From: product management
To: design office
Subject: Mobile manipulator for machine tending

We build workshop automation and sell through dealers to small machining firms. They want one robot that serves several machines: a six-axis collaborative arm on a laser-guided driving base. It carries blanks to a machine, loads them and brings finished parts back. We expect to sell 200 a year. Dealers will also sell the arm alone.

The arm handles 5 kg. Parked alongside a machine with a 50 mm gap, it must pick and place with the hand pointing down, 300 mm in from the edge of tables 800 to 1,000 mm high, and repeat within 0.2 mm. A standard 600 × 400 mm tray must stand on the deck, clear of the moving arm. The deck takes 150 kg and lies 700 to 850 mm above the floor.

The base may be 1,100 mm long and 800 mm wide, and the robot may weigh 300 kg. With the arm tucked in it must turn on the spot in a 1.2 m aisle. It drives at 1.2 m/s or more and takes 4% ramps loaded. It must not tip with the arm stretched out and the deck empty. Plan for 7 hours between charges at an average of 260 W; our charging docks are 48 V.

Grippers fit ISO 9409-1-50-4-M6. Fixed pedestals have four M8 threads and two 8 mm dowels on a 132 mm circle. Workshops are oily and dusty, so the arm needs IP54. ISO 10218-1 and ISO 3691-4 apply.

Factory cost should stay under €24,000. Tooling has to pay back at our volume.

We have machining, sheet metal, welding and assembly in house. Our regular suppliers cover forging, all the usual casting methods, plastics and rubber moulding, extrusion, gear cutting, springs, composites, circuit boards, heat treatment and coating.

# The design

**What the table and the ramp ask**

I plan for 250 kg of robot and 150 kg on the deck. A 4% ramp then pulls with 400 × 9.81 × 0.04 = 157 N, and rolling drag at 2% adds 78 N.

A base as wide as allowed would put the part 400 + 50 + 300 = 750 mm from the centre line. I make it 700 mm wide, which cuts that to 700 mm.

**Turning in a 1.2 m aisle**

A steered front axle turns at best about the middle of its rear axle. With 700 mm between axles on a base 1,000 mm long, the far corner sweeps √(850² + 350²) = 919 mm, a circle of 1.84 m. Two driven wheels on the middle axis turn the base about its own centre. With rounded corners it sweeps 1,041 mm, bumper included. Four swivel castors carry the rest of the load.

**Keeping both wheels on the floor**

Castor contacts lie up to 375 mm from the axle, so at the foot of a 4% ramp the floor falls 375 × 0.04 / 2 = 7.5 mm away. Rigidly mounted wheels would hang free. Each wheel therefore sits on a milled aluminium swing arm with about 9 mm of travel each way.

The spring gives 10.3 × 34 = 350 N. Its 325 mm lever against the wheel's 205 mm makes that 555 N, and the drive's weight brings it to about 640 N. Both arms trail from the same side, so both wheels gain or lose the same share of grip.

Each motor gives 1.27 × 16 × 0.94 = 19 N m. The ramp needs 235 / 2 × 0.08 = 9.4 N m.

**Room for a tray beside a moving shoulder**

The shoulder sweeps about 215 mm round the arm's axis, only 29 mm above the deck. An arm in the middle of even a 1,100 mm deck leaves 335 mm at each end, too little for the tray's 400 mm side. I put the arm 355 mm off centre. That leaves about 550 mm up to the stop button's label, and the tray lies across the 650 mm width.

A 6 mm deck alone would flex under the arm's moment. The foot's M8 screws pass through it into a 15 mm steel seat, welded into a frame of 30 mm square tube.

**Six joints from two sizes**

The links are 425 and 392.2 mm. With the hand down and its fingertips on a 1,000 mm table, wrist 1 stands 341 mm above the table and 477 mm above the shoulder. The arm then reaches √(817² − 477²) + 130 = 793 mm.

Planetary gears with one arc minute of lash would let a hand 950 mm out move 0.28 mm. I choose strain wave gears with crossed roller bearings and an absolute encoder on each output. One of its 2¹⁹ steps is 0.011 mm at that radius.

- Shoulder: 5 kg at 1,132 mm makes 56 N m. The arm's own weight brings it to an estimated 124 N m.
- Elbow: the payload alone makes 5 × 9.81 × 0.707 = 35 N m, above the small gear's 28 N m peak. So the elbow takes the large size.
- Wrist 1: the hand's 130 mm offset makes the worst lever √(315² + 130²) = 341 mm. That is 5 × 9.81 × 0.341 = 17 N m, or an estimated 22 with the hand's own weight, so the small size serves all three wrists.

The large motor gives 18 A × 0.12 × 101 = 218 N m before gear losses, and the drive is limited to 150. The small one gives 5.5 × 0.074 × 101 = 41 N m, limited to 28.

Two sizes mean 600 of each a year, which serves the cost aim better than six tailored joints. At 600, sand-cast A356 housings need only patterns and core boxes; the bores, seats and faces are milled. The caps have drafted walls and screw wells, and are injection moulded in PC-ABS.

**A hand beside the flange**

A gripper straight on the flange would reach about as far, but wrist 2 could then tip a blank only sideways. With an angle adapter, wrist 2 stands plumb and sets the direction in which wrist 3 tips the blank from flat to upright. The hand then hangs 130 mm beyond wrist 1. The price is 5 × 9.81 × 0.22 = 10.8 N m on wrist 3 with the hand level, over its 7.8 N m rating but under its peak.

**Holding still without current**

In each joint a sprung pin catches a three-armed star on the motor shaft. The star slips between bronze plates at 1.8 N m, or 1.8 × 101 = 182 N m at a large joint. That holds the arm and spares the gear. The star may turn up to 120° before it is caught, so a joint can sink 120 / 101 = 1.2°, or 23 mm at the hand at full stretch.

**A low base without press tools**

The chassis is laser-cut S235 plate with tenons in slots, so it locates itself for welding. The skirts are the largest plastic pieces. Injection moulds of that size wouldn't pay back over 400 sides and 400 ends a year, so I choose vacuum-formed ABS with 1.5° of draft. The front and rear share one form and differ only in their holes. The cabinet is a rolled 1.5 mm skin round the frame, welded to a 4 mm pan, with folded doors.

**Seeing all round**

Two scanners at the ends look through the 45 mm gap between base and cabinet, at 215 mm. A lower plane would need a slot through skirt and chassis nearly all the way round. The gap costs only four posts, but their shadows hide a small wedge beside each drive wheel. Turns must be slow enough to stop for a leg that comes out of it, which is to be tested. Scanners, bumpers and stop buttons act through a safety controller and a safety relay, independent of navigation.

**Wires that turn with the joints**

A loose-core harness runs from board to board through hollow shafts. The gripper's cable runs outside in a conduit, with a slack loop in the cabinet. That keeps grippers easy to change, but the conduit can't follow whole turns of every joint. Safety limits must be set for each job.

**Assembly and service**

The chassis is welded and coated, then takes castors, drives, two equipment trays, scanners and skirts. The cover and four posts carry the finished cabinet, which takes the electrics, control box, doors and deck. The arm is built from the base joint outward, each harness being drawn in before its seam closes; then the caps go on, and the conduit is strapped on last.

The battery slides out 305 mm and unplugs itself, but the front skirt and scanner must come off first.

**Check against the brief**

- Size: met, 1,000 × 700 mm of 1,100 × 800. Deck height: met, 775 mm in 700 to 850.
- Mass: about 250 kg by estimate, to be weighed.
- Aisle: met, 1,041 mm of 1,200.
- Table reach: met, 793 mm at the highest table against 700.
- 5 kg: met for passing through any pose, as the weight on every joint stays under its peak; fast moves are to be tested. Holding still far out stays within bounds too: at rest a gear answers to its peak, not to its rating at speed, and the motors give 124 / 101 = 1.23 N m of their 1.4 and 22 / 101 = 0.22 of 0.25; their heat is to be tested. Missed for steady work at full stretch, where 124 and 22 N m exceed the 108 and 11 that the gears bear as the mean of a work cycle: the manual allows 1.5 kg there and wherever the hand is held level, which leaves 124 − 3.5 × 9.81 × 1.132 = 85 N m on the shoulder and 22 − 3.5 × 9.81 × 0.341 = 10 on wrist 1, too near 11 for an estimate, so the hand and wrist must be weighed. Elsewhere, steady work counts the hand's 1.3 kg in the 5. Product management must be asked whether these limits will do; if not, the shoulder and wrists need larger gears. By estimate the shoulder is over its 67 N m rating at the table's far point too, so the mean of such a cycle must be worked out.
- Repeatability: to be tested for the arm. Missed from one parking to the next, as laser guidance leaves millimetres of error: the hand needs a camera or probe to find each machine.
- Tray: met, 400 mm in 550, clear of the shoulder's sweep. Deck load: the base leaves 1,850 N, about 189 kg; the deck's sag is to be tested.
- Speed: met, 1.4 m/s against 1.2. Ramp: met on torque and wheel travel; grip on oily floors is to be tested.
- Tipping: met at rest. With the castors swivelled inward, 250 × 9.81 × 0.215 = 527 N m holds the robot down. The wheel springs take off 640 × (0.505 − 0.075) = 275, leaving 252 N m against about 124 from the arm. A shoulder brake that catches at speed can pass on up to 260 N m, enough to lift the far castors. If the arm is upright, with its mass acting an estimated 0.9 m from the shoulder, its push 864 mm above the floor makes that 260 × (1 + 0.864 / 0.9) = 510 N m. To go over, the robot must lift the far wheel too, and then 527 + 640 × 0.075 = 575 N m holds it down, which is little more. Emergency stops with the arm stretched out, both level and upright, are to be tested, and ballast added low in the base if that wheel leaves the floor.
- Running time: met when new, 48 × 40 × 0.97 / 260 = 7.2 h, as the last 3% is kept for releasing the wheel brakes. Missed with an aged battery, which at 80% of its capacity gives 48 × 40 × 0.8 × 0.97 / 260 = 5.7 h. It has to grow to 50 Ah, which then still gives 48 × 50 × 0.8 × 0.97 / 260 = 7.2 h; room for it is to be found.
- Gripper face (four M6 on 50 mm), pedestal pattern (four M8, two 8 mm dowels on 132 mm) and 48 V: met. But the arm cable's coupler is screwed to the deck; for a pedestal it needs a seat in the foot.
- IP54: to be tested; caps, joint seams and turning gaps have seals, but the forearm's ends and the foot's underside have only close metal faces. Those get a bead of sealant as they are joined, the foot on a pedestal too. The cap gaskets and seam bands are EPDM, which oil swells, and must become nitrile.
- ISO 10218-1: to be tested, once stopping times and the safety functions' reliability are worked out.
- ISO 3691-4: missed for a person lying on the floor, whom the 215 mm plane passes over. The front bumper reaches 170 mm up, the rear strip only 60 mm. Both run equally far round the corners, as a strip across the end alone would leave about 100 mm bare at each side. Each end needs another scanner behind a slot low enough to see that person, and the rear a bumper as high as the front's. Both bumpers must leave the slots free, and the rear buttons, release switch, charge socket and charge pads have to move.
- Cost: not costed. Two joint sizes, formed skirts and laser-cut plate serve it, but two more scanners, a higher rear bumper, a larger battery and a camera or probe add to it. Tooling payback isn't shown either; both need suppliers' quotes.

One more weak spot is sills. Loaded, a 5 mm sill asks about 760 N of the two front castors, about all that both wheels can pull at a friction of 0.5, so the robot needs a run-up. I'll have that tried loaded, and fit larger castors if it fails.

The model below doesn't yet have the low scanners and their slots, the higher rear bumper with the buttons, release switch, charge socket and charge pads moved, the larger battery, the camera or probe, the coupler's seat or the nitrile seals. All of them must be in and tested before I release it.

design.py (build123d, millimetres) builds the pieces and their assembly, and ends with product, the parts list, where each made piece names the folder of its shop programs. Its other words: bodies: what moves as one, the first standing still; joins: how the copies of a body hold; joints: a tree, each at 0 in the pose drawn; stops: copies that meet at the end of a range; couples: gears, screws, belts and cables; rolls: how it runs on the floor; springs: their two ends; cables: drawn only; order: each copy with the way it comes from, and how far; show: about six seconds of the product at work; along: threaded on before the wire is fixed; carries: the load of its use; yearly: how many are made in a year; spec: the ratings, loads, sizes and flows of such a product; drives: what moves each axis; tools: tool points with their payload. Part 1 of 5:

FILE: design.py
"""Mobile manipulator: a six-axis 5 kg collaborative arm on a cabinet, carried by a laser-guided base."""

import math
from collections import defaultdict
from contextlib import contextmanager
from types import SimpleNamespace

from build123d import *


# ---------------------------------------------------------------- standard parts
PITCH = {2: 0.4, 3: 0.5, 4: 0.7, 5: 0.8, 6: 1, 8: 1.25, 10: 1.5}
TAP_DRILL = {2: 1.6, 3: 2.5, 4: 3.3, 5: 4.2, 6: 5, 8: 6.8}
CLEAR = {2: 2.4, 3: 3.4, 4: 4.5, 5: 5.5, 6: 6.6, 8: 9}
CAP_HEAD = {2: (3.8, 1.5), 3: (5.5, 2.5), 4: (7, 3), 5: (8.5, 4), 6: (10, 5), 8: (13, 6)}  # ISO 4762: head, key
LOW_KEY = {3: 2, 4: 2.5, 5: 3, 6: 4, 8: 5}  # ISO 7380 and ISO 10642
SINK = 2.24  # ISO 10642: head over thread diameter
NUT = {4: (7, 3.2), 8: (13, 6.8), 10: (16, 8.4)}  # ISO 4032: across flats, height
WASHER_T = 1.6  # ISO 7089, M6 and M8
LUG = {4: (8, 1.6, 14, 4.2), 8: (12.5, 2, 20.75, 6.8)}  # ring terminals: palm width, thickness, reach, barrel
# Each screw in a tapped hole is set with threadlocker, which also seals the holes at the forearm's ends; a bead of sealant closes the faces there and under the foot.
PRESS, K5, SLIP, BOND = 0.03, 0.01, 0.04, 0.05  # interference of a hub and of a bearing, clearance of a pilot, glue line
SPIGOT_PLAY, UNSTRETCHED, SEAL_STRETCH, SEAL_SQUEEZE = 0.1, 0.979, 1.4, 0.3  # a stretched rubber ring is drawn with its free bore and height
LEAD_IN, FLUSH, EDGE_BREAK = 0.5, 0.3, 0.4  # chamfer; a sunk head below a round face; on cut edges that a hand meets
DOWEL_SLOT = 1  # where a pilot or another dowel sets the place, a dowel only clocks: its slot is so much longer than wide

# ---------------------------------------------------------------- base
BASE_L, BASE_W, BASE_H, GROUND_GAP = 1000, 700, 200, 25
BUMPER_T, BUMPER_TOP, BUMPER_FROM = 5, 170, 355
STRIP_TOP = 60  # rear contact strip, which runs as far round as the front bumper
SIDE_R, BASE_CORNER_R, BASE_CORNER_X = 3500, 70, 361
SKIRT_T, SKIRT_EDGE_R, SKIRT_SEAM = 3, 16, 0.5
SKIRT_HOLE = 7  # an M5 screw has room for the scatter of the welded stays and for the plastic's swelling
SKIRT_DRAFT = 1.5
BROW_L, BROW_Z, BROW_ARCH, BROW_R, BROW_DEPTH = 500, 137, 14, 30, 3  # the arched hollow in each side, which runs out at its ends
STAYS = {"Skirt stay": (43, 107), "Short stay": (43,), "Centre stay": (160,)}  # heights of the skirt's screws
SIDE_STAYS = {-322: "Skirt stay", -180: "Short stay", 0: "Centre stay", 180: "Short stay", 322: "Skirt stay"}  # by x
END_STAYS = {-152: "Skirt stay", 152: "Skirt stay"}  # by y
STAY_W, STAY_T, STAY_HEAD, STAY_GAP, STAY_NOTCH = 20, 10, 12, 0.1, 12  # back and notch are measured from the skirt's outside
STAY_FOOT, STAY_SCREWS = (52, 22), 36  # the stay before each wheel unscrews
BUMPER_LEAD = (0, 48)  # y, z
REAR_STOP, REAR_BUTTONS, CHARGE_PADS = (-105, 120), ((78, 140), (114, 140)), ((-35, 95), (35, 95))  # y, z on the rear end
CHARGE_SOCKET, RELEASE_SWITCH = (78, 95), (114, 95)  # the same
PANEL_HOLE, BUTTON_DRILL = 22.3, 22.5  # IEC 60947-5-1
FLOOR_T, FLOOR_INSET = 10, 3.5
FLOOR_TOP = GROUND_GAP + FLOOR_T
COVER_L, COVER_W, COVER_T = 690, 460, 10
WEB_T, WEB_H = 8, BASE_H - COVER_T - FLOOR_TOP
TENON_W, TENON_SHORT, TENON_PLAY = 20, 2, 0.2  # each plate stands in laser-cut slots; its tenons stop short, for a plug weld
WEB_Y, WEB_FROM, WEB_TO, WEB_WINDOW_X, WEB_WINDOW_Z = 136, 45, 430, 185, 150
RIB_X, RIB_L, RIB_TENONS, RIB_TENON_Z = 268, 160, (30, 144), 150
WEB_TENONS = (90, 385)  # a keeper for the tray stands over each
TRAY_FROM, TRAY_TO, TRAY_W, TRAY_T, TRAY_NOTCH, TRAY_WINDOW = 44, 420, 2 * WEB_Y - WEB_T - 2, 6, (30, 170), (250, 170)
BATTERY_X, BATTERY_W, TRAY_EARS = 215, 240, 130
OUT_STOPS = [(440, y) for y in (-126, 126)]  # the battery tray's ears meet these two screws after 305 of travel
IN_STOPS = [(CAP_HEAD[5][0] / 2 - TRAY_FROM, y) for y in (-110, 110)]  # the drive tray's seat
STOP_PLATE, STOP_TENONS = (84, 150), (-25, 25)  # the battery tray's seat, which carries the battery's socket
DOCK_Z, DOCK_W, DOCK_H, DOCK_BACK, DOCK_DEPTH, DOCK_SCREWS = 160, 44, 24, 14, 12, 60
HANDLE_Y, HANDLE_Z, HANDLE_L, HANDLE_REACH, HANDLE_D, GRIP = 85, 68, 90, 32, 8, (25, 110, 28)
TRAY_TOP, TRAY_SCREWS = FLOOR_TOP + TRAY_T, [(406, -108), (406, 108)]
KEEPER_D, KEEPER_L, KEEPER_PLAY = 10, WEB_T + 8, 0.5
KEEPER_Z = TRAY_TOP + KEEPER_PLAY + KEEPER_D / 2
PILLAR_D, PILLAR_TAP, PILLAR_Y, POST_X, COVER_SCREW_X = 25, 25, 195, 240, 100
PILLAR_L, POST_D = FLOOR_T + WEB_H, 40
RISER_AT, RISER_D = (-195, 195), 32  # cable way from base to cabinet
CASTOR_X, CASTOR_Y, CASTOR_H, CASTOR_D, CASTOR_TRAIL = 350, 240, 105, 75, 25
CASTOR_PLATE, CASTOR_HOLES, CASTOR_WELL = 84, 64, 146
SHELF_L, SHELF_W, SHELF_T, SHELF_TENONS = 135, 150, 8, (30, 115)
WHEEL_D, WHEEL_W, TRACK = 160, 50, 580
ARM_Y, ARM_T, ARM_BOSS_R, ARM_EYE_R, ARM_TOE = 236, 23, 41, 20, 20
PIVOT_X, PIVOT_Z, SPRING_X, SPRING_Y = 205, 57, -120, ARM_Y + ARM_T / 2  # both arms trail, so that both wheels gain or lose the same 0.28 of their pull
PIVOT_DROP = WHEEL_D / 2 - PIVOT_Z
PIVOT_D, PIVOT_L, BUSH_D, BUSH_L, BUSH_RIM, BUSH_RIM_T = 12, 100, 16, 16, 22, 2
LUG_T, LUG_W, LUG_PLAY, LUG_FROM = 8, 32, 0.5, -18
HUB_D, HUB_SEAT, HUB_PRESS = 30, 25, 0.06  # the wheel's track lies between the hub's two bushes
HUB_FROM, HUB_TO = LUG_FROM + LUG_T + LUG_PLAY + BUSH_RIM_T, LUG_FROM + PIVOT_L - LUG_T - LUG_PLAY - BUSH_RIM_T
SPRING_D, SPRING_WIRE, SPRING_COILS, SPRING_FREE, SPRING_FITTED = 26, 3.5, 13, 114, 80  # 10.3 N/mm: 640 N on each wheel, 400 at the foot of a 5% slope
SLEEVE_BORE, SLEEVE_D, SLEEVE_RIM, SLEEVE_HEAD, SPRING_TRAVEL = 8.2, 18.5, 28, 4, 15  # 9 up and down at the wheel
GUIDE_D, GUIDE_TAP, GUIDE_HOLE, GUIDE_L = 12, 46, 16, PIVOT_Z + ARM_TOE + SPRING_TRAVEL - GROUND_GAP  # its screw is 7 deep in before the spring bears
DROOP_D, DROOP_H, DROOP_GRIP = 18, PIVOT_Z - SPRING_TRAVEL - FLOOR_TOP, 0.2
GEARBOX_D, GEARBOX_L, GEARBOX_PILOT, GEARBOX_PCD, SERVO_W, SERVO_L = 80, 85, 50, 68, 60, 140
GEARBOX_TAP, SERVO_SOCKETS = 14, (70, 115)
AXLE_D, AXLE_FROM, AXLE_TO, KEY_W, KEY_L = 20, 26, 60, 6, 25  # DIN 6885 key
SCANNER_X, SCANNER_Z, SCANNER_W, SCANNER_HOLES, SCANNER_WELL = 425, 153, 60, 44, 64  # scan plane at 215
STAND_T, STAND_W, STAND_TOP, STAND_FOOT, STAND_REACH = 3, 60, 76, 36, 42

# Cased units: length, width, height, screw, screws at each end, then x, y and turn on the trays
BASE_UNITS = {
    "Battery": ((305, BATTERY_W, 144, 5, 2), [(BATTERY_X, 0, 0)]),
    "Wheel drive": ((120, 76, 36, 4, 1), [(-125, -80, 0), (-125, 80, 0)]),
    "Contactor": ((44, 44, 58, 4, 1), [(-175, 0, 90), (-125, 0, 90), (-75, 0, 90)]),  # one for the charge pads, two in series for the wheels
    "Navigation controller": ((140, 110, 45, 4, 1), [(-259, -38, 90)]),
    "Safety controller": ((80, 72, 45, 4, 1), [(-259, 86, 0)]),
    "Converter": ((96, 38, 30, 4, 1), [(-338, -60, 90)]),
    "Fuse holder": ((56, 28, 28, 4, 1), [(-374, -60, 90)]),
    "Distribution block": ((40, 112, 30, 4, 1), [(-353, 66, 0)]),
}
EAR, EAR_T, SOCKET_ROW = 14, 3, 12

# ---------------------------------------------------------------- cabinet
CAB_L, CAB_W, CAB_BOTTOM, DECK_Z, DECK_T = 990, 650, 245, 775, 6
CAB_TOP = DECK_Z - DECK_T
CAB_CORNER_R, CAB_END_R, CAB_END_ANGLE, CAB_END_Y = 75, 680, 23.5, 148
SKIN_T, PAN_T = 1.5, 4
PAN_TOP = CAB_BOTTOM + PAN_T
DOOR_W, DOOR_H, DOOR_Z, DOOR_GAP, DOOR_DEPTH = 547, 437, 482, 3, 18
HINGE_X, HINGE_IN, HINGE_PIN = DOOR_W / 2 - 12, 8.5, 5
VENT_D, VENT_RINGS = 4, ((30, 12), (60, 24), (90, 24))  # radius, holes
LOCK_X, LOCK_DROP, LOCK_L, LOCK_W, LOCK_T = -238, 5, 140, 36, 7
LOCK_CUT, LOCK_SCREWS, LOCK_AXIS = (24, 100), 118, 38
JAMB_H, JAMB_FOOT, JAMB_LIP = 200, 14, 18
WALL_STOP, CUP_D, CUP_HOLE, CUP_PLAY, CUP_DEPTH = (-331, 708), 66, 60, 0.4, 17  # a head stands 11.5 above its cup's rim; latched, 7.5 is left to grip and turn
DECK_STOP, STOP_LABEL = (440, 0), 60
DECK_TABS, DECK_END_TAB, DECK_SCREW_IN = (-350, 0, 350), 13.5, 15  # x along each side, angle on the bow of each end, distance from the edge
TAB_W, TAB_L, TAB_T = 36, 26, 8
TUBE, TUBE_WALL, FRAME_X, FRAME_Y = 30, 2, 435, 135
CROSS_RAILS = (-FRAME_X, -265, 375)
SEAT_T = 15
ENTRY_AT, ENTRY_D, ENTRY_PLATE, ENTRY_PCD, ENTRY_T = (-365, -210), 46, 100, 84, 10
ENTRY_TURN, ENTRY_LEAD, ENTRY_GRIP, ENTRY_BORE, ENTRY_FLARE = 55, 19, 0.4, 30, 1.5  # the clamp under the deck
CONDUIT_BAG, CONDUIT_END = (-388, -226, 340), (-240, -112, 630)  # in the cabinet: the foot of its slack loop, and its bend into the control box
BOX_L, BOX_W, BOX_H, BOX_X, BOX_FEET, BOX_FEET_Y, BOX_EAR = 475, 268, 423, 90, 35, 90, 4
CLINCH_SHANK = 8.7
PANEL_H, PANEL_Z, PANEL_T, PANEL_BOLTS = 400, 510, 5, 340
INVERTER, INVERTER_V = (200, 150, 80, 5, 2), 80
RAIL_L, RAIL_V, RAIL_SCREWS = 220, -90, 200  # EN 60715 rail, 35 x 7.5
RAIL_UNITS = {"Safety relay": ((45, 100, 110), -62), "Network switch": ((30, 100, 70), -20), "Breaker": ((36, 84, 70), 18), "Terminal block": ((42, 56, 44), 62)}
DOOR_STUDS, DOOR_STUD_IN = {"earth": HINGE_X - 30, "check": 0}, 11  # x along the lower folded edge
SILL_STUDS = {"earth": (130, -270, 0), "check": (0, -270, 180)}  # in the pan behind each door: x, y and turn
SUPPLY_STUD, DECK_STUD = (-205, -88, 180), (DECK_STOP[0], -23, -90)  # earth; the deck's lies under the stop's label
FAN_X, FAN_W, FAN_T, FAN_HOLES, GRILLE_SLOT, GRILLE_PITCH = -320, 120, 25, 105, 6, 12

# ---------------------------------------------------------------- arm
ARM_X = -355
SHOULDER_H, UPPER_ARM, FOREARM, WRIST_OFFSET, FLANGE_OFFSET = 89.2, 425, 392.2, 109.2, 82.3
POSE = {"base": -8, "shoulder": -2, "elbow": 86.5, "wrist 1": 84.5, "wrist 2": 146, "wrist 3": 0}
GEAR_RATIO = 101  # 202 teeth against 200, the circular spline being the output
RIM_SLANT, TOP_SLANT, CAP_DRAFT, CAP_WALL, GASKET_T = 18, 6, 1.5, 2, 2
CAP_GAP, CAP_WASHER = 1.3, 0.5  # the gasket of closed-cell EPDM is squeezed by 35%
BRANCH_BLEND, CORE_R = 3, 2.2
CAST_STOCK, RING_TAP, POST_TAP, SOLENOID_TAP = 2, 10, 8, 6.5  # machining stock; depths of tapped holes
BOARD_T, POST_ANGLES = 1.6, (60, 180, 300)
LEAD_ANGLE, SOLENOID_ANGLE, OPTICAL_ANGLE, MAGNETIC_ANGLE, BRACKET_ANGLE = 0, 120, 130, 180, 220
SLOT_DEPTH, SLOT_PLAY = 2, 0.15  # the brake's guide and the tube's bracket stand in slots of the web; the bracket centres on the tube before it is screwed down
STAR_T, STAR_ARMS, STAR_CATCH, STAR_GAP = 1.6, 3, 17, 0.3  # an arm's middle stops 17 degrees short of the pin; its tip clears the guide by 0.3
PIN_PLAY, COIL_PLAY, SOLENOID_WALL = 0.04, 0.3, 2  # the pin has less play in its guide than in the solenoid, which so takes no blow
LINING_T, LINING_PLAY, SHAFT_FLAT, SHIM_T, COLLAR_T = 1, 0.2, 0.6, 1, 1  # the clutch: friction plates keyed on two flats, shim, flange of the spring's seat
DISC_T, DISC_LIP, RING_H, SET_ANGLES, SET_L = 1, 0.6, 5, (130, 220), 6  # the disc's lip stops on the shaft's end
TUBE_LIP, TUBE_BEARING_W, BRACKET_W, BRACKET_SEAT, BRACKET_WELL = 1, 4, 10, 12.5, 6  # the cable tube is pressed down to a lip in the flange
SEAL_PLATE_T, SHAFT_SEAL_W, WAVE_H = 1.2, 4, 1.2
HEAD, BRAKE_PLUG, TOOL_PLUG, BRAKE_PLUG_Y = (7, 9, 2.5), (6, 6, 4.8), (6, 12, 4), 13  # encoder read head; side-entry connectors


def joint_size(**sizes):
    """The sizes of a joint, and the heights of its stack. z = 0 is the seam at the output; the cap is at +z, the branch at +x."""
    j = SimpleNamespace(**sizes)
    j.gear_bore = j.journal + 2.5
    j.gear_top = j.gear_z + j.gear_l
    j.ring_z = j.gear_z + j.spline_w + 1
    j.stack_z = j.gear_top + 2 + j.winding
    j.stack_top = j.stack_z + j.stack
    j.web_z = j.stack_top + j.winding + 1.5
    j.web_top = j.web_z + j.web
    j.waist = j.journal + 5
    j.tube_seat = j.tube_d - 1
    j.board_hole = j.tube_journal + 2
    j.star_z = j.web_top + (j.solenoid_h - STAR_T) / 2
    j.spring_z = j.star_z - LINING_T - j.spring_h
    j.flat_z = j.star_z - LINING_T - 1
    j.clip_z = j.star_z + STAR_T + LINING_T + SHIM_T
    j.board_z = j.web_top + j.post
    j.disc_z = j.clip_z + j.clip_t + 0.2
    j.disc_top = j.board_z - HEAD[2] - 1.3
    j.bracket_top = j.board_z - 0.7
    j.steady_z = j.bracket_top - 0.8 - TUBE_BEARING_W
    j.shaft_end = j.steady_z - 0.4 - DISC_LIP
    j.magnet_z = j.board_z + BOARD_T + HEAD[2] + 0.5
    j.post_top = j.board_z + BOARD_T + j.post
    j.bracket_d = j.steady_d + 3
    j.bracket_x = j.disc_d / 2 + 1.5 + BRACKET_W / 2
    j.guide_x = j.star_d / 2 + STAR_GAP + j.guide_w / 2
    j.guide_h = (j.solenoid_h + j.pin_d) / 2 + 2
    j.solenoid_x = j.guide_x + (j.guide_w + j.solenoid_l) / 2
    return j


# The gears have the outer diameters and bolt circles of hat units 25 and 14; their wave generators are bored to order
# They bear 67 or 7.8 N m at rated speed, 108 or 11 as the mean of a work cycle, 157 or 28 at each start, and 284 or 54 in an emergency stop.
# The brake's clutch slips at 1.8 or 0.35 N m: at the joint it holds 182 or 35 N m without the gear's friction, and lets go by 260 or 50 with it.
# Its spring is squeezed by 3.4 or 2.7, so 0.1 of shim is 3 or 4% of the torque; shims of 0.5 to 1.5 set it on test and take up wear.
# At 3030 rpm the star strikes the pin with 0.11 or 0.013 J, some 1.5 or 0.5 kN, which the guide passes to the housing.
LARGE = joint_size(
    name="Large", barrel=120, room=111, neck=116, out=64.5, branch=71.4, rim_z=106.5, top_z=132.5, cap_r=10, mouth_z=4.5,
    spigot=106, spigot_l=10.5, band_w=11, band_t=1, collar=2, boss=108, recess=88, hub=46, hub_l=9.5, flange_floor=1,
    screw=4, seam_screws=8, seam_l=12, ring_screws=12, ring_pcd=102, ring_l=30, out_screws=12, out_pcd=77, out_l=12,
    gear_d=110, gear_z=7, gear_l=34, spline_d=85, spline_w=10, teeth_d=64, race_d=88,
    stator_d=85, gap_d=63, rotor_bore=51, stack=13, winding=5.5, stator_rim=2.2,
    journal=25, bearing_d=37, bearing_w=7, inner_ring=28.8, shaft_bore=21, tube_d=19, tube_bore=14,
    seal_d=40, plate_d=93, tube_press=0.05, tube_journal=17, steady_d=23, steady_ring=19.2,
    web=10, sleeve=96, window_x=30, post_r=43, post=20, star_d=46, disc_d=46, magnet_d=34, board_d=100,
    preload_t=0.7, wave_squeeze=0.4, clutch_d=36, spring_t=0.65, spring_turns=4, spring_h=3.8, shim_d=35, clip_t=1.2, groove_d=23.9, clip_w=3, clip_lug=4.4,
    pin_d=5, stroke=4, guide_l=22, guide_w=8, guide_screw=3, guide_screw_l=20, solenoid_l=20, solenoid_w=13, solenoid_h=14, brake_plug_x=33.5,
    lead_hole=14.5, lead_r=34, motor_lead=1.6, harness=5, plug=(6, 14, 10), motor_plug=(6, 14, 10), plug_out=0, plug_r=36, plug_pin=1.7)
SMALL = joint_size(
    name="Small", barrel=77, room=69, neck=75, out=47, branch=47.7, rim_z=74.5, top_z=102.5, cap_r=6, mouth_z=3.5,
    spigot=68, spigot_l=8, band_w=8.5, band_t=0.8, collar=1.5, boss=68, recess=52, hub=30, hub_l=7, flange_floor=0.5,
    screw=3, seam_screws=6, seam_l=10, ring_screws=8, ring_pcd=64, ring_l=25, out_screws=8, out_pcd=44, out_l=10,
    gear_d=70, gear_z=5, gear_l=24, spline_d=50, spline_w=6, teeth_d=36, race_d=54,
    stator_d=50, gap_d=35, rotor_bore=26, stack=8, winding=4, stator_rim=1.6,
    journal=15, bearing_d=24, bearing_w=5, inner_ring=17.9, shaft_bore=12, tube_d=11, tube_bore=7,
    seal_d=26, plate_d=58, tube_press=0.04, tube_journal=10, steady_d=15, steady_ring=11.8,
    web=9, sleeve=61, window_x=19, post_r=26, post=18, star_d=28, disc_d=30, magnet_d=22, board_d=65,
    preload_t=0.4, wave_squeeze=0.3, clutch_d=21, spring_t=0.38, spring_turns=5, spring_h=2.8, shim_d=21, clip_t=1, groove_d=14.3, clip_w=2.2, clip_lug=3.6,
    pin_d=3, stroke=3, guide_l=17, guide_w=5, guide_screw=2, guide_screw_l=16, solenoid_l=13, solenoid_w=10, solenoid_h=12, brake_plug_x=23.5,
    lead_hole=9.3, lead_r=19.1, motor_lead=1.2, harness=4, plug=(5, 11, 8), motor_plug=(5, 9, 8), plug_out=1, plug_r=25, plug_pin=1)
FOOT_D, FOOT_H, FOOT_FLANGE, FOOT_SEAT, FOOT_BORE = 149, SHOULDER_H - LARGE.out, 12, 7, 96
FOOT_PCD, FOOT_HOLE, FOOT_SPOT, FOOT_DOWEL = 132, 8.5, 16, 8
FOOT_LEAD_ANGLE, FOOT_LEAD_Z, FOOT_LEAD_D = -95, 6, 9
COUPLER, COUPLER_X, COUPLER_HOLES, FOOT_LOOP = (16, 14, 10), 30, 21, 34  # in the foot: where the arm's cable ends, and the slack turn of the harness
UPPER_L, UPPER_D, UPPER_BORE, FLARE_RIM, FLARE_L, FLARE_R = UPPER_ARM - 2 * LARGE.branch, 86, 80, 3, 19, 3
BEND_DROP, BEND_REACH, BEND_BALL, BEND_WALL = LARGE.branch - (WRIST_OFFSET - SMALL.out - SMALL.branch), 50, 83, 4.5
ROOT_PILOT, ROOT_PILOT_L, ROOT_BORE, ROOT_WEB, ROOT_SPIGOT_L = 36, 3, 30, 6, 24  # the coupling at the forearm's root
ROOT_SCREW, ROOT_SCREWS, ROOT_PCD, ROOT_TAP, ROOT_ROW = 4, 8, 48, 12, 14  # eight M4 keep its face shut to 275 N m, and eight more hold the tube
FORE_L, FORE_WALL, COUPLING_BORE = FOREARM - SMALL.branch - BEND_REACH - 2 * SMALL.collar, 4, 57
TOOL_L = FLANGE_OFFSET - SMALL.out
TOOL_D, TOOL_STEP, TOOL_PCD, TOOL_PILOT, TOOL_DOWEL = 63, 6.5, 50, 31.5, 6  # ISO 9409-1-50-4-M6
TOOL_TAP, TOOL_DOWEL_L, TOOL_POST_TAP = 11.5, 7, 6.2
TOOL_ROOM, TOOL_ROOM_L, TOOL_SOCKET_Z, TOOL_BOARD, TOOL_POSTS, TOOL_PLUG_X = 60, 21, -16, 52, 32, -20
ADAPTER_T, ADAPTER_REACH, ADAPTER_DROP, ADAPTER_PILOT, ADAPTER_DOWEL_L = 8, 48, 58, 3, 5
GRIPPER_D, GRIPPER_HEAD, GRIPPER_NECK, GRIPPER_L, GRIPPER_T = 75, 36, 54, 104, 32
GRIPPER_SEAMS, GRIPPER_SEAM, GLAND_Z, GLAND_D, GLAND_L = (6, 82), 1, 24, 10, 7  # seams of its coupling and of the jaws' guide; cable gland
JAW_STROKE, JAW_OPEN, JAW_H, FINGER_L, FINGER_W, FINGER_T = 25, 2, 16, 80, 20, 8
PAD_L, PAD_T = 50, 1  # rubber on each finger; the pair holds 1.5 N m on an oily blank
PAD_X, FINGER_ROOT = FINGER_L - PAD_L / 2 - 1, 4
CONDUIT_D, ARM_CABLE, STRAP_W, STRAP_T = 28, 6, 24, 2  # the corrugated conduit is drawn smooth
CABLE_BEND = 3.2  # radius in diameters

LOW = (Align.CENTER, Align.CENTER, Align.MIN)
HIGH = (Align.CENTER, Align.CENTER, Align.MAX)
FLIP = Rot(180, 0, 0)


# ================================================================ sketches and places
def sin(a):
    return math.sin(math.radians(a))


def cos(a):
    return math.cos(math.radians(a))


def tan(a):
    return math.tan(math.radians(a))


def chamfered(*corners):
    """A turned outline as (diameter, z) points; a third number on a corner is its chamfer."""
    points = []
    for k, (d, z, *c) in enumerate(corners):
        for other in (corners[k - 1], corners[(k + 1) % len(corners)]) if c else ():
            share = c[0] / math.hypot((other[0] - d) / 2, other[1] - z)
            points.append((d + (other[0] - d) * share, z + (other[1] - z) * share))
        points += [] if c else [(d, z)]
    return points


def half_section(points, radius=0, rounded=()):
    with BuildSketch(Plane.XZ) as section:
        Polygon(*[(d / 2, z) for d, z in points], align=None)
        for d, z in rounded:
            fillet(section.vertices().sort_by_distance((d / 2, z, 0))[0], radius)
    return section.sketch


def bolt_circle(d, count, z=0, start=None):
    start = 180 / count if start is None else start
    return [Rot(0, 0, start + 360 * k / count) * Pos(d / 2, 0, z) for k in range(count)]


def grid(dx, dy, z=0):
    return [Pos(x, y, z) for x in sorted({-dx / 2, dx / 2}) for y in sorted({-dy / 2, dy / 2})]


def stud_at(x, y, turn):
    return Pos(x, y) * Rot(0, 0, turn)


def radial(d, z, angles):
    """Places on a cylinder, their z pointing outward."""
    return [Rot(0, 0, a) * Pos(d / 2, 0, z) * Rot(0, 90, 0) for a in angles]


def seam(j, d, frame=Location()):
    """The radial screws of a seam whose spigot points to -z of the frame."""
    return [frame * at for at in radial(d, -j.band_w / 2, [(k + 0.5) * 360 / j.seam_screws for k in range(j.seam_screws)])]


def port(j):
    """The mouth of a housing's branch."""
    return Pos(j.branch, 0, j.out) * Rot(0, 90, 0)


def slant(z, angle):
    return Plane(Pos(0, 0, z) * Rot(0, -angle, 0))


def posts(j, z):
    return [Rot(0, 0, a) * Pos(j.post_r, 0, z) for a in POST_ANGLES]


def solenoid_at(j):
    return Rot(0, 0, SOLENOID_ANGLE) * Pos(j.solenoid_x, 0, j.web_top)


def solenoid_holes(j, z=0):
    return grid(0, j.solenoid_w + 5, z)


def guide_at(j):
    return Rot(0, 0, SOLENOID_ANGLE) * Pos(j.guide_x, 0, j.web_top)


def bracket_at(j):
    return Rot(0, 0, BRACKET_ANGLE) * Pos(j.bracket_x, 0, j.web_top)


def web_slots(j):
    """Place, length and width of the slots for the brake's guide and the tube's bracket."""
    return [(guide_at(j), j.guide_l, j.guide_w), (bracket_at(j), j.bracket_d, BRACKET_W)]


def key_plan(length, width, grow=0):
    """A round-ended outline along y."""
    with BuildSketch() as plan:
        SlotOverall(length + grow, width + grow, rotation=90)
    return plan.sketch


def key_holes(length, width, z=0):
    return grid(0, length - width, z)


def dowel_slot(d):
    """It lies along x, and holds the dowel by its flanks alone."""
    with BuildSketch() as plan:
        SlotCenterToCenter(DOWEL_SLOT, d + SLIP)
    return plan.sketch


def lead_at(j):
    return Rot(0, 0, LEAD_ANGLE) * Pos((j.stator_d + j.gap_d) / 4 - 0.5, 0, j.web_top)


def lead_way(j):
    """The hole in the web, which passes the stator's plug."""
    return Rot(0, 0, LEAD_ANGLE) * Pos(j.lead_r, 0, j.web_top)


def head_at(j, upper):
    """The read heads: under the board for the rotor's disc, on top for the output's ring."""
    if upper:
        return Rot(0, 0, MAGNETIC_ANGLE) * Pos(j.magnet_d / 2 - 0.5, 0, j.board_z + BOARD_T)
    return Rot(0, 0, OPTICAL_ANGLE) * Pos(j.disc_d / 2 - 2, 0, j.board_z) * FLIP


def pin_row(at, width, count):
    return [at * Pos(0, width * ((k + 0.5) / count - 0.5)) for k in range(count)]


def plugs(j):
    """The connectors of a drive board, all on the cap's side: the harness from the cable tube and from the branch, motor and brake."""
    top, inward = Pos(j.plug_r, 0, j.board_z + BOARD_T), Pos(0, 0, j.post + BOARD_T) * Rot(0, 0, 180)
    return {"tube": Rot(0, 0, 90) * top, "branch": Rot(0, 0, -100) * top, "motor": lead_at(j) * Pos(j.plug_out, 0) * inward,
            "brake": solenoid_at(j) * Pos(j.brake_plug_x - j.solenoid_x, BRAKE_PLUG_Y) * inward}


BEND_PORT = Pos(BEND_REACH, 0, -BEND_DROP) * Rot(0, 90, 0)


def sunk_hole(m, depth):
    """The room of a countersunk screw, below z = 0."""
    with BuildPart() as hole:
        revolve(half_section([(0, 0.5), (SINK * m + 1, 0.5), (CLEAR[m], (CLEAR[m] - SINK * m) / 2), (CLEAR[m], -depth), (0, -depth)]), Axis.Z)
    return hole.part


def turned(points):
    with BuildPart() as piece:
        revolve(half_section(points), Axis.Z)
    return piece.part


def lead_in(d):
    """The chamfer at the mouth of a bore that runs down from z = 0."""
    return turned([(0, 0), (d + 2 * LEAD_IN, 0), (d - 2 * LEAD_IN, -2 * LEAD_IN), (0, -2 * LEAD_IN)])


def ring(outer, bore, height):
    with BuildPart() as piece:
        Cylinder(outer / 2, height, align=LOW)
        Hole(bore / 2)
    return piece.part


# The base's plan is three tangent arcs a quarter: side, corner and end.
SIDE_CENTRE = Vector(0, BASE_W / 2 - SIDE_R)
CORNER_CENTRE = SIDE_CENTRE + Vector(BASE_CORNER_X, math.sqrt((SIDE_R - BASE_CORNER_R) ** 2 - BASE_CORNER_X ** 2))
NOSE = BASE_L / 2 - BUMPER_T - BASE_CORNER_X
END_R = (NOSE ** 2 + CORNER_CENTRE.Y ** 2 - BASE_CORNER_R ** 2) / (2 * (NOSE - BASE_CORNER_R))
END_CENTRE = Vector(BASE_L / 2 - BUMPER_T - END_R, 0)


def base_plan(inset, z=0):
    ways = [(CORNER_CENTRE - centre).normalized() for centre in (SIDE_CENTRE, END_CENTRE)]
    a, mid, b = (CORNER_CENTRE + way * (BASE_CORNER_R - inset) for way in (ways[0], (ways[0] + ways[1]).normalized(), ways[1]))
    with BuildSketch(Plane.XY.offset(z)) as plan:
        with BuildLine():
            for s in (1, -1):
                ThreePointArc((-a.X, s * a.Y), (0, s * (BASE_W / 2 - inset)), (a.X, s * a.Y))
                ThreePointArc((s * b.X, b.Y), (s * (END_CENTRE.X + END_R - inset), 0), (s * b.X, -b.Y))
                for t in (1, -1):
                    ThreePointArc(*[(s * p.X, t * p.Y) for p in (a, mid, b)])
        make_face()
    return plan.sketch


def lean(z):
    return (z - GROUND_GAP) * tan(SKIRT_DRAFT)


def on_side(x, z):
    """A place on the outside of the +y skirt: z points out of the wall, y up along it."""
    return Pos(SIDE_CENTRE) * Rot(0, 0, 180 - math.degrees(math.asin(x / SIDE_R))) * Pos(0, lean(z) - SIDE_R, z) * Rot(90 - SKIRT_DRAFT, 0, 0)


def on_end(y, z):
    """The same on the +x end."""
    return Pos(END_CENTRE) * Rot(0, 0, 90 + math.degrees(math.asin(y / END_R))) * Pos(0, lean(z) - END_R, z) * Rot(90 - SKIRT_DRAFT, 0, 0)


CAB_SIDE_X = CAB_L / 2 - (CAB_W / 2 - CAB_END_Y) * tan(CAB_END_ANGLE)


def cabinet_plan(inset=0):
    side = (CAB_SIDE_X - inset * tan(45 - CAB_END_ANGLE / 2), CAB_W / 2 - inset)
    end = (CAB_L / 2 - inset, CAB_END_Y - inset * tan(CAB_END_ANGLE / 2))
    half = [(side[0], -side[1]), (end[0], -end[1]), end, side]
    with BuildSketch() as plan:
        Polygon(*half, *[(-x, -y) for x, y in half], align=None)
        fillet([v for v in plan.vertices() if abs(abs(v.Y) - end[1]) < 0.01], CAB_END_R - inset)
        fillet([v for v in plan.vertices() if abs(abs(v.Y) - side[1]) < 0.01], CAB_CORNER_R - inset)
    return plan.sketch


def zed(t, foot, rise, top, width):
    """A Z of sheet along y: the foot lies on z = 0 at -x, the web's outer face is x = 0, the top runs to +x. Inside radii t."""
    with BuildPart() as piece:
        with BuildSketch(Plane.XZ) as section:
            Polygon((-foot, 0), (t, 0), (t, rise - t), (top, rise - t), (top, rise), (0, rise), (0, t), (-foot, t), align=None)
            for corner, radius in (((t, 0), 2 * t), ((0, rise), 2 * t), ((0, t), t), ((t, rise - t), t)):
                fillet(section.vertices().sort_by_distance((*corner, 0))[0], radius)
        extrude(amount=width / 2, both=True)
    return piece.part


# ================================================================ made pieces of the arm
def housing_skin(j, stock=0):
    """The outside of a joint housing: a barrel, cut on the slant for the cap, and its branch."""
    with BuildPart() as skin:
        with Locations((0, 0, j.out)):
            Cylinder(j.barrel / 2, 2 * j.barrel, rotation=(0, 0, 180))
        with Locations(port(j) * Pos(0, 0, stock)):
            Cylinder(j.neck / 2, j.branch + stock, align=HIGH)
        fillet(skin.edges().filter_by(GeomType.BSPLINE), BRANCH_BLEND)
        split(bisect_by=Plane.XY.offset(j.mouth_z - stock), keep=Keep.TOP)
        split(bisect_by=slant(j.rim_z, RIM_SLANT).offset(stock), keep=Keep.BOTTOM)
    return skin.part


def housing_core(j, beyond=10):
    """The cored room: the stepped bore with its stock, and the branch, which opens into the room under the cap."""
    s, gear, motor, eye = CAST_STOCK, j.gear_d - 2 * CAST_STOCK, j.stator_d - 2 - 2 * CAST_STOCK, j.bearing_d - 4 - 2 * CAST_STOCK
    low, high, wall = j.mouth_z - beyond, j.top_z + beyond, j.barrel - 2
    with BuildPart() as core:
        with Locations(port(j) * Pos(0, 0, beyond)):
            Cylinder(j.spigot / 2 - s, j.branch - j.window_x + beyond, align=HIGH)
        revolve(half_section([(0, 0), (wall, 0), (wall, j.gear_top + 14), (j.sleeve, j.gear_top + 14 + (wall - j.sleeve) / 2), (j.sleeve, j.web_top + s), (0, j.web_top + s)]), Axis.Z, mode=Mode.SUBTRACT)
        revolve(half_section([(0, low), (gear, low), (gear, j.gear_top - s), (motor, j.gear_top - s), (motor, j.web_z - s), (eye, j.web_z - s),
                              (eye, j.web_top + s), (j.room, j.web_top + s), (j.room, high), (0, high)],
                             CORE_R, [(gear, j.gear_top - s), (motor, j.web_z - s), (j.room, j.web_top + s)]), Axis.Z)
    return core.part


def housing_bores(j):
    """Diameter and floor of each bore from the output end: gear, seal plate, stator, windings, bearing, shaft."""
    return [(j.gear_d, j.gear_top), (j.plate_d + BOND, j.gear_top + SEAL_PLATE_T + BOND), (j.stator_d + BOND, j.stack_top), (j.stator_d - 2, j.web_z),
            (j.bearing_d + BOND / 2, j.web_z + j.bearing_w + WAVE_H), (j.bearing_d - 4, j.web_top + CAST_STOCK)]


def make_housing(j):
    with BuildPart() as housing:
        add(housing_skin(j))
        add(housing_core(j), mode=Mode.SUBTRACT)
        for d, floor in housing_bores(j):
            Cylinder(d / 2, floor, align=LOW, mode=Mode.SUBTRACT)
        with Locations((0, 0, j.web_top)):  # face for the brake and the board's posts
            Cylinder(j.room / 2 - 1, CAST_STOCK + CORE_R, align=LOW, mode=Mode.SUBTRACT)
        with Locations(port(j)):  # socket for the next spigot
            Cylinder(j.spigot / 2, j.band_w, align=HIGH, mode=Mode.SUBTRACT)
        for mouth, d in ((port(j), j.spigot), (Pos(0, 0, j.mouth_z) * FLIP, j.gear_d)):
            with Locations(mouth):
                add(lead_in(d), mode=Mode.SUBTRACT)
        with Locations(port(j) * Pos(0, 0, -j.band_w)):  # bed of the seam band
            add(ring(j.neck + 10, j.neck - 2 * j.band_t, j.band_w + 1), mode=Mode.SUBTRACT)
        with Locations(*seam(j, j.neck - 2 * j.band_t, port(j))):
            add(sunk_hole(j.screw, 6), mode=Mode.SUBTRACT)
        with Locations(*bolt_circle(j.ring_pcd, j.ring_screws, j.gear_top)):
            Cylinder(j.screw / 2, RING_TAP, align=LOW, mode=Mode.SUBTRACT)
        with Locations(*posts(j, j.web_top)):
            Cylinder(1.5, POST_TAP, align=HIGH, mode=Mode.SUBTRACT)
        with Locations(*[solenoid_at(j) * at for at in solenoid_holes(j)]):
            Cylinder(1, SOLENOID_TAP, align=HIGH, mode=Mode.SUBTRACT)
        for (seat, *size), m in zip(web_slots(j), (j.guide_screw, 3)):
            extrude(seat * key_plan(*size, SLOT_PLAY), -SLOT_DEPTH, mode=Mode.SUBTRACT)
            with Locations(*[seat * at for at in key_holes(*size)]):
                Cylinder(m / 2, j.web + 1, align=HIGH, mode=Mode.SUBTRACT)
        with Locations(lead_way(j)):
            Cylinder(j.lead_hole / 2, j.web + 1, align=HIGH, mode=Mode.SUBTRACT)
    return housing.part


def cap_dome(j, wall, below=0):
    """A cap's drafted dome with its slanted top, less wall all round, from below its rim upward."""
    radius, start = j.barrel / 2 - 0.4 - wall, j.rim_z - 30
    with BuildPart() as dome:
        with Locations((0, 0, start)):
            Cone(radius + 30 * tan(CAP_DRAFT), radius - 50 * tan(CAP_DRAFT), 80, align=LOW)
        split(bisect_by=slant(j.top_z - wall, TOP_SLANT), keep=Keep.BOTTOM)
        fillet(dome.faces().sort_by(Axis.Z)[-1].edges(), j.cap_r - wall)
        split(bisect_by=slant(j.rim_z, RIM_SLANT).offset(CAP_GAP - below), keep=Keep.TOP)
    return dome.part


def cap_outside(j):
    rim = slant(j.rim_z, RIM_SLANT).offset(CAP_GAP)
    with BuildPart() as cap:
        with Locations((0, 0, j.rim_z)):  # bead round the rim
            Cone(j.barrel / 2 + 0.8 + 30 * tan(CAP_DRAFT), j.barrel / 2 + 0.8 - 30 * tan(CAP_DRAFT), 60)
        split(bisect_by=rim, keep=Keep.TOP)
        split(bisect_by=rim.offset(2.5), keep=Keep.BOTTOM)
        add(cap_dome(j, 0))
        with Locations(*posts(j, j.post_top + CAP_WALL)):  # screw wells
            Cone(3.8, 3.8 + 25 * tan(CAP_DRAFT), 25, align=LOW, mode=Mode.SUBTRACT)
    return cap.part


def cap_inside(j, below=1):
    with BuildPart() as room:
        add(cap_dome(j, CAP_WALL, below))
        with Locations(*posts(j, j.post_top)):
            Cone(5.4, 5.4 + 25 * tan(CAP_DRAFT), 25, align=LOW, mode=Mode.SUBTRACT)
            Cylinder(CLEAR[3] / 2, CAP_WALL, align=LOW)
    return room.part


def make_cap(j):
    with BuildPart() as cap:
        add(cap_outside(j))
        add(cap_inside(j), mode=Mode.SUBTRACT)
    return cap.part


def make_gasket(j):
    with BuildPart() as gasket:
        with BuildSketch():
            Ellipse(j.barrel / 2 / cos(RIM_SLANT), j.barrel / 2)
            Ellipse(j.room / 2 / cos(RIM_SLANT), j.room / 2, mode=Mode.SUBTRACT)
        extrude(amount=GASKET_T)
    return gasket.part


def output_flange_outline(j):
    c, lip = LEAD_IN, j.gear_z + 2
    return chamfered((j.recess, -j.spigot_l), (j.spigot - SPIGOT_PLAY, -j.spigot_l, c), (j.spigot - SPIGOT_PLAY, 0), (j.neck, 0), (j.neck, j.collar), (j.boss, j.collar), (j.boss, lip, c),
                     (j.spline_d, lip, c), (j.spline_d, j.gear_z), (j.bearing_d, j.gear_z, c), (j.bearing_d, 0), (j.bearing_d - 4, 0), (j.bearing_d - 4, -0.5),
                     (j.tube_seat, -0.5, 0.3), (j.tube_seat, TUBE_LIP - j.hub_l), (j.tube_bore, TUBE_LIP - j.hub_l), (j.tube_bore, -j.hub_l, c), (j.recess, -j.hub_l))


def make_output_flange(j):
    with BuildPart() as flange:
        revolve(half_section(output_flange_outline(j)), Axis.Z)
        with Locations((0, 0, -j.hub_l)):  # trough for the screw heads
            add(ring(j.recess - 0.4, j.hub, j.hub_l + j.flange_floor), mode=Mode.SUBTRACT)
        with Locations(*bolt_circle(j.out_pcd, j.out_screws, start=0)):
            Hole(CLEAR[j.screw] / 2)
        with Locations(*seam(j, j.spigot)):
            Cylinder(j.screw / 2, (j.spigot - j.recess) / 2 + 0.5, align=HIGH, mode=Mode.SUBTRACT)
    return flange.part


def rotor_shaft_outline(j):
    c, journal, seat, waist, hub, end = 0.3, j.journal + K5, j.gear_bore + PRESS, j.waist, j.rotor_bore - BOND, j.shaft_end
    plug_top, hub_z, hub_top = j.gear_z + j.spline_w + 1, j.stack_z - 2, j.stack_top + 2
    return chamfered((j.shaft_bore, 0), (journal, 0, c), (journal, j.bearing_w), (seat, j.bearing_w, c), (seat, plug_top), (waist - 2 * c, plug_top), (waist, plug_top + 1), (waist, hub_z - 2),
                     (j.rotor_bore + 3, hub_z - 2), (j.rotor_bore + 3, hub_z), (hub, hub_z), (hub, hub_top, c), (j.gear_bore, hub_top), (j.gear_bore, j.web_z),
                     (journal, j.web_z), (journal, end, c), (j.shaft_bore, end))


def make_rotor_shaft(j):
    with BuildPart() as shaft:
        revolve(half_section(rotor_shaft_outline(j)), Axis.Z)
        with Locations((0, 0, j.clip_z - 0.1)):  # DIN 471 groove
            add(ring(j.journal + 1, j.groove_d, j.clip_t + 0.1), mode=Mode.SUBTRACT)
        with Locations(*grid(j.journal, 0, j.flat_z)):  # two flats drive the friction plates
            Box(2 * SHAFT_FLAT, j.journal, j.shaft_end, align=LOW, mode=Mode.SUBTRACT)
    return shaft.part


def seal_plate_outline(j):
    """It shuts the gear's grease off from the motor; the gear's flange keeps its rim in the housing."""
    face, hub = j.gear_top + BOND, j.seal_d + 5
    low, top = face - SHAFT_SEAL_W - LEAD_IN, face + SEAL_PLATE_T
    return chamfered((j.seal_d, low, LEAD_IN), (hub, low, LEAD_IN), (hub, face), (j.plate_d, face), (j.plate_d, top, 0.3), (j.waist + 2, top), (j.waist + 2, face), (j.seal_d, face))


def make_seal_plate(j):
    return turned(seal_plate_outline(j))


def cable_tube_outline(j):
    low, top, seat, journal = TUBE_LIP - j.hub_l, j.magnet_z + RING_H, j.tube_seat + j.tube_press, j.tube_journal - BOND / 2
    return chamfered((j.tube_bore, low), (seat, low, 0.3), (seat, 0), (j.tube_d, 1), (j.tube_d, j.steady_z - 2), (journal, j.steady_z - 1), (journal, top, 0.3), (j.tube_bore, top, LEAD_IN))


def make_cable_tube(j):
    return turned(cable_tube_outline(j))


def bracket_plan(j):
    with BuildSketch() as plan:
        add(key_plan(j.bracket_d, BRACKET_W))
        Rectangle(j.bracket_x, j.bracket_d, align=(Align.MAX, Align.CENTER))
        with Locations((-j.bracket_x, 0)):
            Circle(j.bracket_d / 2)
    return plan.sketch


def bracket_levels(j):
    """Above the web: the underside of the hub and of the arm, and the top."""
    return [z - j.web_top for z in (j.steady_z, j.disc_top + 0.5, j.bracket_top)]


def make_tube_bracket(j):
    """Its leg stands in the web at the origin; its arm reaches over the rotor's disc and holds the cable tube's bearing."""
    hub, arm, top = bracket_levels(j)
    with BuildPart() as bracket:
        extrude(Pos(0, 0, arm) * bracket_plan(j), top - arm)
        extrude(Pos(0, 0, -SLOT_DEPTH) * key_plan(j.bracket_d, BRACKET_W), SLOT_DEPTH + arm)
        chamfer(bracket.edges().group_by(Axis.Z)[0], 0.3)
        with Locations((-j.bracket_x, 0, hub)):
            Cylinder(j.bracket_d / 2, arm - hub, align=LOW)
            add(turned([(0, 0), (j.steady_d + 0.6, 0), (j.steady_d, 0.3), (j.steady_d, TUBE_BEARING_W), (0, TUBE_BEARING_W)]), mode=Mode.SUBTRACT)
            Hole(j.steady_d / 2 - 1)
        with Locations(*key_holes(j.bracket_d, BRACKET_W, top)):
            CounterBoreHole(CLEAR[3] / 2, BRACKET_WELL / 2, top - BRACKET_SEAT)
    return bracket.part


def brake_collar_outline(j):
    """The seat of the clutch's spring, which stands on the rear bearing's inner ring."""
    low, bore, under = j.web_z + j.bearing_w, j.journal + K5 + BOND, j.spring_z - COLLAR_T
    return chamfered((bore, low, 0.3), (j.inner_ring, low), (j.inner_ring, under), (j.clutch_d, under), (j.clutch_d, j.spring_z, 0.3), (bore, j.spring_z, 0.3))


def make_brake_collar(j):
    return turned(brake_collar_outline(j))

def make_brake_star(j):
    """It slips between two friction plates when the pin catches an arm. Each flank then lies along the pin, and so cannot throw it back."""
    length = (j.star_d - j.clutch_d) / 2
    with BuildPart() as star:
        with BuildSketch() as plan:
            with PolarLocations(j.pin_d / 2 / sin(STAR_CATCH), STAR_ARMS, start_angle=180 / STAR_ARMS):
                Polygon((0, 0), *[(j.star_d, s * j.star_d * tan(STAR_CATCH)) for s in (-1, 1)], align=None)
            Circle(j.clutch_d / 2)
            Circle(j.star_d / 2, mode=Mode.INTERSECT)
            for d, radius in ((j.clutch_d, length / 5), (j.star_d, 0.3)):
                fillet([v for v in plan.edges().filter_by(GeomType.LINE).vertices() if abs(math.hypot(v.X, v.Y) - d / 2) < 0.01], radius)
            Circle(j.journal / 2 + 0.15, mode=Mode.SUBTRACT)
        extrude(amount=STAR_T)
    return star.part


def make_friction_plate(j):
    with BuildPart() as plate:
        Cylinder(j.clutch_d / 2, LINING_T, align=LOW)
        with BuildSketch():
            Circle((j.journal + LINING_PLAY) / 2)
            Rectangle(j.journal - 2 * SHAFT_FLAT + LINING_PLAY, j.clutch_d, mode=Mode.INTERSECT)
        extrude(amount=LINING_T, mode=Mode.SUBTRACT)
    return plate.part


def pin_way(j):
    """The mouth of the guide's bore on the star's side; z points to the solenoid."""
    return Pos(-j.guide_w / 2, 0, j.solenoid_h / 2) * Rot(0, 90, 0)


def make_brake_guide(j):
    """The pin slides in it, close by the star. z = 0 is the web's face."""
    with BuildPart() as guide:
        extrude(Pos(0, 0, -SLOT_DEPTH) * key_plan(j.guide_l, j.guide_w), SLOT_DEPTH + j.guide_h)
        chamfer(guide.edges().group_by(Axis.Z)[0], 0.3)
        with Locations(*key_holes(j.guide_l, j.guide_w)):
            Hole(CLEAR[j.guide_screw] / 2)
        with Locations(pin_way(j) * Pos(0, 0, j.guide_w)):
            CounterSinkHole(j.pin_d / 2, j.pin_d / 2 + 0.3, counter_sink_angle=90)
    return guide.part


def board_flat(j):
    """The harness rises past a flat on the branch's side of the board."""
    return j.board_d / 2 - 5


def make_drive_board(j):
    with BuildPart() as board:
        Cylinder(j.board_d / 2, BOARD_T, align=LOW)
        split(bisect_by=Plane.YZ.offset(board_flat(j)), keep=Keep.BOTTOM)
        Hole(j.board_hole / 2)
        with Locations(*posts(j, 0)):
            Hole(1.6)
        with Locations(*[Pos(0, 0, -j.board_z) * pin for name, size, count in (("tube", j.plug, 4), ("branch", j.plug, 4), ("motor", j.motor_plug, 3)) for pin in pin_row(plugs(j)[name], size[1], count)]):
            Hole(j.plug_pin / 2)
    return board.part


def make_tool_board():
    with BuildPart() as board:
        Cylinder(TOOL_BOARD / 2, BOARD_T, align=LOW)
        with Locations(*grid(0, TOOL_POSTS)):
            Hole(1.6)
    return board.part


def foot_outline():
    j, bed = LARGE, FOOT_H - LARGE.band_w
    return chamfered((FOOT_BORE, 0, LEAD_IN), (FOOT_D, 0, LEAD_IN), (FOOT_D, FOOT_FLANGE, 1), (j.neck, bed), (j.neck - 2 * j.band_t, bed), (j.neck - 2 * j.band_t, FOOT_H),
                     (j.spigot, FOOT_H, LEAD_IN), (j.spigot, bed), (FOOT_BORE, bed))


FOOT_PIN_HOLE, FOOT_PIN_SLOT = grid(FOOT_PCD, 0)


def make_foot():
    with BuildPart() as foot:
        revolve(half_section(foot_outline()), Axis.Z)
        with Locations(*bolt_circle(FOOT_PCD, 4)):
            Hole(FOOT_HOLE / 2)
        with BuildSketch(Plane.XY.offset(FOOT_SEAT)):  # scallops for the bolt heads
            with PolarLocations(FOOT_PCD / 2 + 6, 4, start_angle=45):
                SlotCenterToCenter(12, FOOT_SPOT)
        extrude(amount=FOOT_H, mode=Mode.SUBTRACT)
        with Locations(FOOT_PIN_HOLE):
            Hole(FOOT_DOWEL / 2)
        extrude(FOOT_PIN_SLOT * dowel_slot(FOOT_DOWEL), FOOT_H, mode=Mode.SUBTRACT)
        with Locations(*seam(LARGE, LARGE.neck - 2 * LARGE.band_t, Pos(0, 0, FOOT_H))):
            add(sunk_hole(LARGE.screw, 6), mode=Mode.SUBTRACT)
        with Locations(*radial(FOOT_D, FOOT_LEAD_Z, [FOOT_LEAD_ANGLE])):
            Cylinder(FOOT_LEAD_D / 2, 30, align=HIGH, mode=Mode.SUBTRACT)
    return foot.part


def upper_tube_outline():
    j = LARGE
    end = [(UPPER_BORE, 6), (j.recess, 0), (j.recess, -j.spigot_l), (j.spigot - SPIGOT_PLAY, -j.spigot_l, LEAD_IN), (j.spigot - SPIGOT_PLAY, 0), (j.neck, 0), (j.neck, FLARE_RIM), (UPPER_D, FLARE_L)]
    return chamfered(*end, *[(d, UPPER_L - z, *c) for d, z, *c in reversed(end)])


def make_upper_tube():
    with BuildPart() as tube:
        revolve(half_section(upper_tube_outline(), FLARE_R, [(UPPER_D, FLARE_L), (UPPER_D, UPPER_L - FLARE_L)]), Axis.Z)
        with Locations(*seam(LARGE, LARGE.spigot), *seam(LARGE, LARGE.spigot, Pos(0, 0, UPPER_L) * FLIP)):
            Cylinder(LARGE.screw / 2, 10, align=HIGH, mode=Mode.SUBTRACT)
    return tube.part


ROOT_BOLTS = bolt_circle(ROOT_PCD, ROOT_SCREWS)
ROOT_SEATS = radial(SMALL.neck - 2 * FLUSH, ROOT_ROW, [360 * k / ROOT_SCREWS for k in range(ROOT_SCREWS)])
FORE_SEATS = seam(SMALL, SMALL.neck - 2 * FLUSH, Pos(0, 0, FORE_L))


def bend_skin(stock=0):
    j, r = LARGE, BEND_BALL / 2
    with BuildPart() as skin:
        with BuildSketch(Plane.XZ) as section:
            with BuildLine():
                Polyline((0, -BEND_DROP - r), (0, stock), (j.neck / 2, stock), (j.neck / 2, -14), (r, -24), (r, -BEND_DROP))
                RadiusArc((r, -BEND_DROP), (0, -BEND_DROP - r), r)
            make_face()
            fillet(section.vertices().sort_by_distance((r, -24, 0))[0], 14)
        revolve(axis=Axis.Z)
        with Locations(BEND_PORT * Pos(0, 0, stock)):
            Cylinder(SMALL.barrel / 2, BEND_REACH + stock, align=HIGH)
    return skin.part


def bend_core(beyond=10):
    r, mouth = BEND_BALL / 2 - BEND_WALL, LARGE.spigot / 2 - CAST_STOCK
    with BuildPart() as core:
        with BuildSketch(Plane.XZ) as section:
            with BuildLine():
                Polyline((0, -BEND_DROP - r), (0, beyond), (mouth, beyond), (mouth, -12), (r, -21), (r, -BEND_DROP))
                RadiusArc((r, -BEND_DROP), (0, -BEND_DROP - r), r)
            make_face()
            fillet(section.vertices().sort_by_distance((mouth, -12, 0))[0], CORE_R)
        revolve(axis=Axis.Z)
        with Locations(BEND_PORT * Pos(0, 0, beyond)):
            Cylinder(ROOT_PILOT / 2 - CAST_STOCK, BEND_REACH + beyond, align=HIGH)
    return core.part


def make_elbow_bend():
    j = LARGE
    with BuildPart() as bend:
        add(bend_skin())
        add(bend_core(), mode=Mode.SUBTRACT)
        for mouth, d, depth in ((Location(), j.spigot, j.band_w), (BEND_PORT, ROOT_PILOT, ROOT_PILOT_L + 1)):
            with Locations(mouth):
                Cylinder(d / 2, depth, align=HIGH, mode=Mode.SUBTRACT)
                add(lead_in(d), mode=Mode.SUBTRACT)
        with Locations(BEND_PORT):
            Cylinder((SMALL.barrel + 1) / 2, j.neck / 2, align=LOW, mode=Mode.SUBTRACT)
            with Locations(*ROOT_BOLTS):
                Cylinder(ROOT_SCREW / 2, ROOT_TAP, align=HIGH, mode=Mode.SUBTRACT)
        with Locations((0, 0, -j.band_w)):
            add(ring(j.neck + 2, j.neck - 2 * j.band_t, j.band_w + 1), mode=Mode.SUBTRACT)
        with Locations(*seam(j, j.neck - 2 * j.band_t)):
            add(sunk_hole(j.screw, 6), mode=Mode.SUBTRACT)
    return bend.part


def elbow_coupling_outline():
    j, c = SMALL, LEAD_IN
    pilot, spigot, top = ROOT_PILOT - SLIP, j.spigot - SLIP, j.collar + ROOT_SPIGOT_L
    return chamfered((ROOT_BORE, -ROOT_PILOT_L, c), (pilot, -ROOT_PILOT_L, c), (pilot, 0), (j.neck, 0), (j.neck, j.collar), (spigot, j.collar), (spigot, top, c),
                     (COUPLING_BORE, top, c), (COUPLING_BORE, ROOT_WEB), (ROOT_BORE, ROOT_WEB, c))


def make_elbow_coupling():
    with BuildPart() as coupling:
        revolve(half_section(elbow_coupling_outline()), Axis.Z)
        with Locations(*ROOT_BOLTS):
            Hole(CLEAR[ROOT_SCREW] / 2)
        with Locations((0, 0, SMALL.collar)), Locations(*ROOT_SEATS):
            Cylinder(ROOT_SCREW / 2, 10, align=HIGH, mode=Mode.SUBTRACT)
    return coupling.part


def coupling_outline():
    j, bore = SMALL, COUPLING_BORE
    return chamfered((bore, -j.spigot_l, LEAD_IN), (j.spigot - SPIGOT_PLAY, -j.spigot_l, LEAD_IN), (j.spigot - SPIGOT_PLAY, 0), (j.neck, 0), (j.neck, j.collar), (j.spigot - SPIGOT_PLAY, j.collar),
                     (j.spigot - SPIGOT_PLAY, j.collar + j.spigot_l, LEAD_IN), (bore, j.collar + j.spigot_l, LEAD_IN))


def make_coupling():
    with BuildPart() as coupling:
        revolve(half_section(coupling_outline()), Axis.Z)
        with Locations(*seam(SMALL, SMALL.spigot), *seam(SMALL, SMALL.spigot, Pos(0, 0, SMALL.collar) * FLIP)):
            Cylinder(SMALL.screw / 2, 7, align=HIGH, mode=Mode.SUBTRACT)
    return coupling.part


def forearm_tube_outline():
    j = SMALL
    root, tip = ([(j.neck - 2 * FORE_WALL, depth), (j.spigot, depth), (j.spigot, 0, LEAD_IN), (j.neck, 0)] for depth in (ROOT_SPIGOT_L + LEAD_IN, j.band_w))
    return chamfered(*root, *[(d, FORE_L - z, *c) for d, z, *c in reversed(tip)])


def make_forearm_tube():
    with BuildPart() as tube:
        revolve(half_section(forearm_tube_outline()), Axis.Z)
        for seats, m in ((ROOT_SEATS, ROOT_SCREW), (FORE_SEATS, SMALL.screw)):
            with Locations(*seats):
                add(sunk_hole(m, 6), mode=Mode.SUBTRACT)
    return tube.part


def tool_flange_outline():
    j, c = SMALL, LEAD_IN
    return chamfered((0, TOOL_STEP - TOOL_L), (TOOL_PILOT, TOOL_STEP - TOOL_L), (TOOL_PILOT, -TOOL_L, c), (TOOL_D, -TOOL_L, c), (TOOL_D, TOOL_STEP - TOOL_L), (j.neck, TOOL_STEP - TOOL_L, 1),
                     (j.neck, -j.band_w), (j.neck - 2 * j.band_t, -j.band_w), (j.neck - 2 * j.band_t, 0), (j.spigot, 0, c), (j.spigot, -j.band_w), (TOOL_ROOM, -j.band_w),
                     (TOOL_ROOM, -TOOL_ROOM_L), (0, -TOOL_ROOM_L))


def make_tool_flange():
    with BuildPart() as flange:
        revolve(half_section(tool_flange_outline()), Axis.Z)
        with Locations(*bolt_circle(TOOL_PCD, 4, -TOOL_L)):
            Cylinder(3, TOOL_TAP, align=LOW, mode=Mode.SUBTRACT)
        with Locations((TOOL_PCD / 2, 0, -TOOL_L)):
            Cylinder(TOOL_DOWEL / 2, TOOL_DOWEL_L, align=LOW, mode=Mode.SUBTRACT)
        with Locations(*grid(0, TOOL_POSTS, -TOOL_ROOM_L)):
            Cylinder(1.5, TOOL_POST_TAP, align=HIGH, mode=Mode.SUBTRACT)
        with Locations(*seam(SMALL, SMALL.neck - 2 * SMALL.band_t)):
            add(sunk_hole(SMALL.screw, 5), mode=Mode.SUBTRACT)
        with Locations(*radial(SMALL.neck, TOOL_SOCKET_Z, [180])):  # M8 tool socket
            Cylinder(4, 9, align=HIGH, mode=Mode.SUBTRACT)
    return flange.part


GRIPPER_SEAT = Pos(-ADAPTER_DROP, 0, ADAPTER_REACH) * Rot(0, 90, 0)
ADAPTER_LEGS = ((Location(), ADAPTER_DROP), (GRIPPER_SEAT * Rot(0, 0, 180), ADAPTER_REACH))
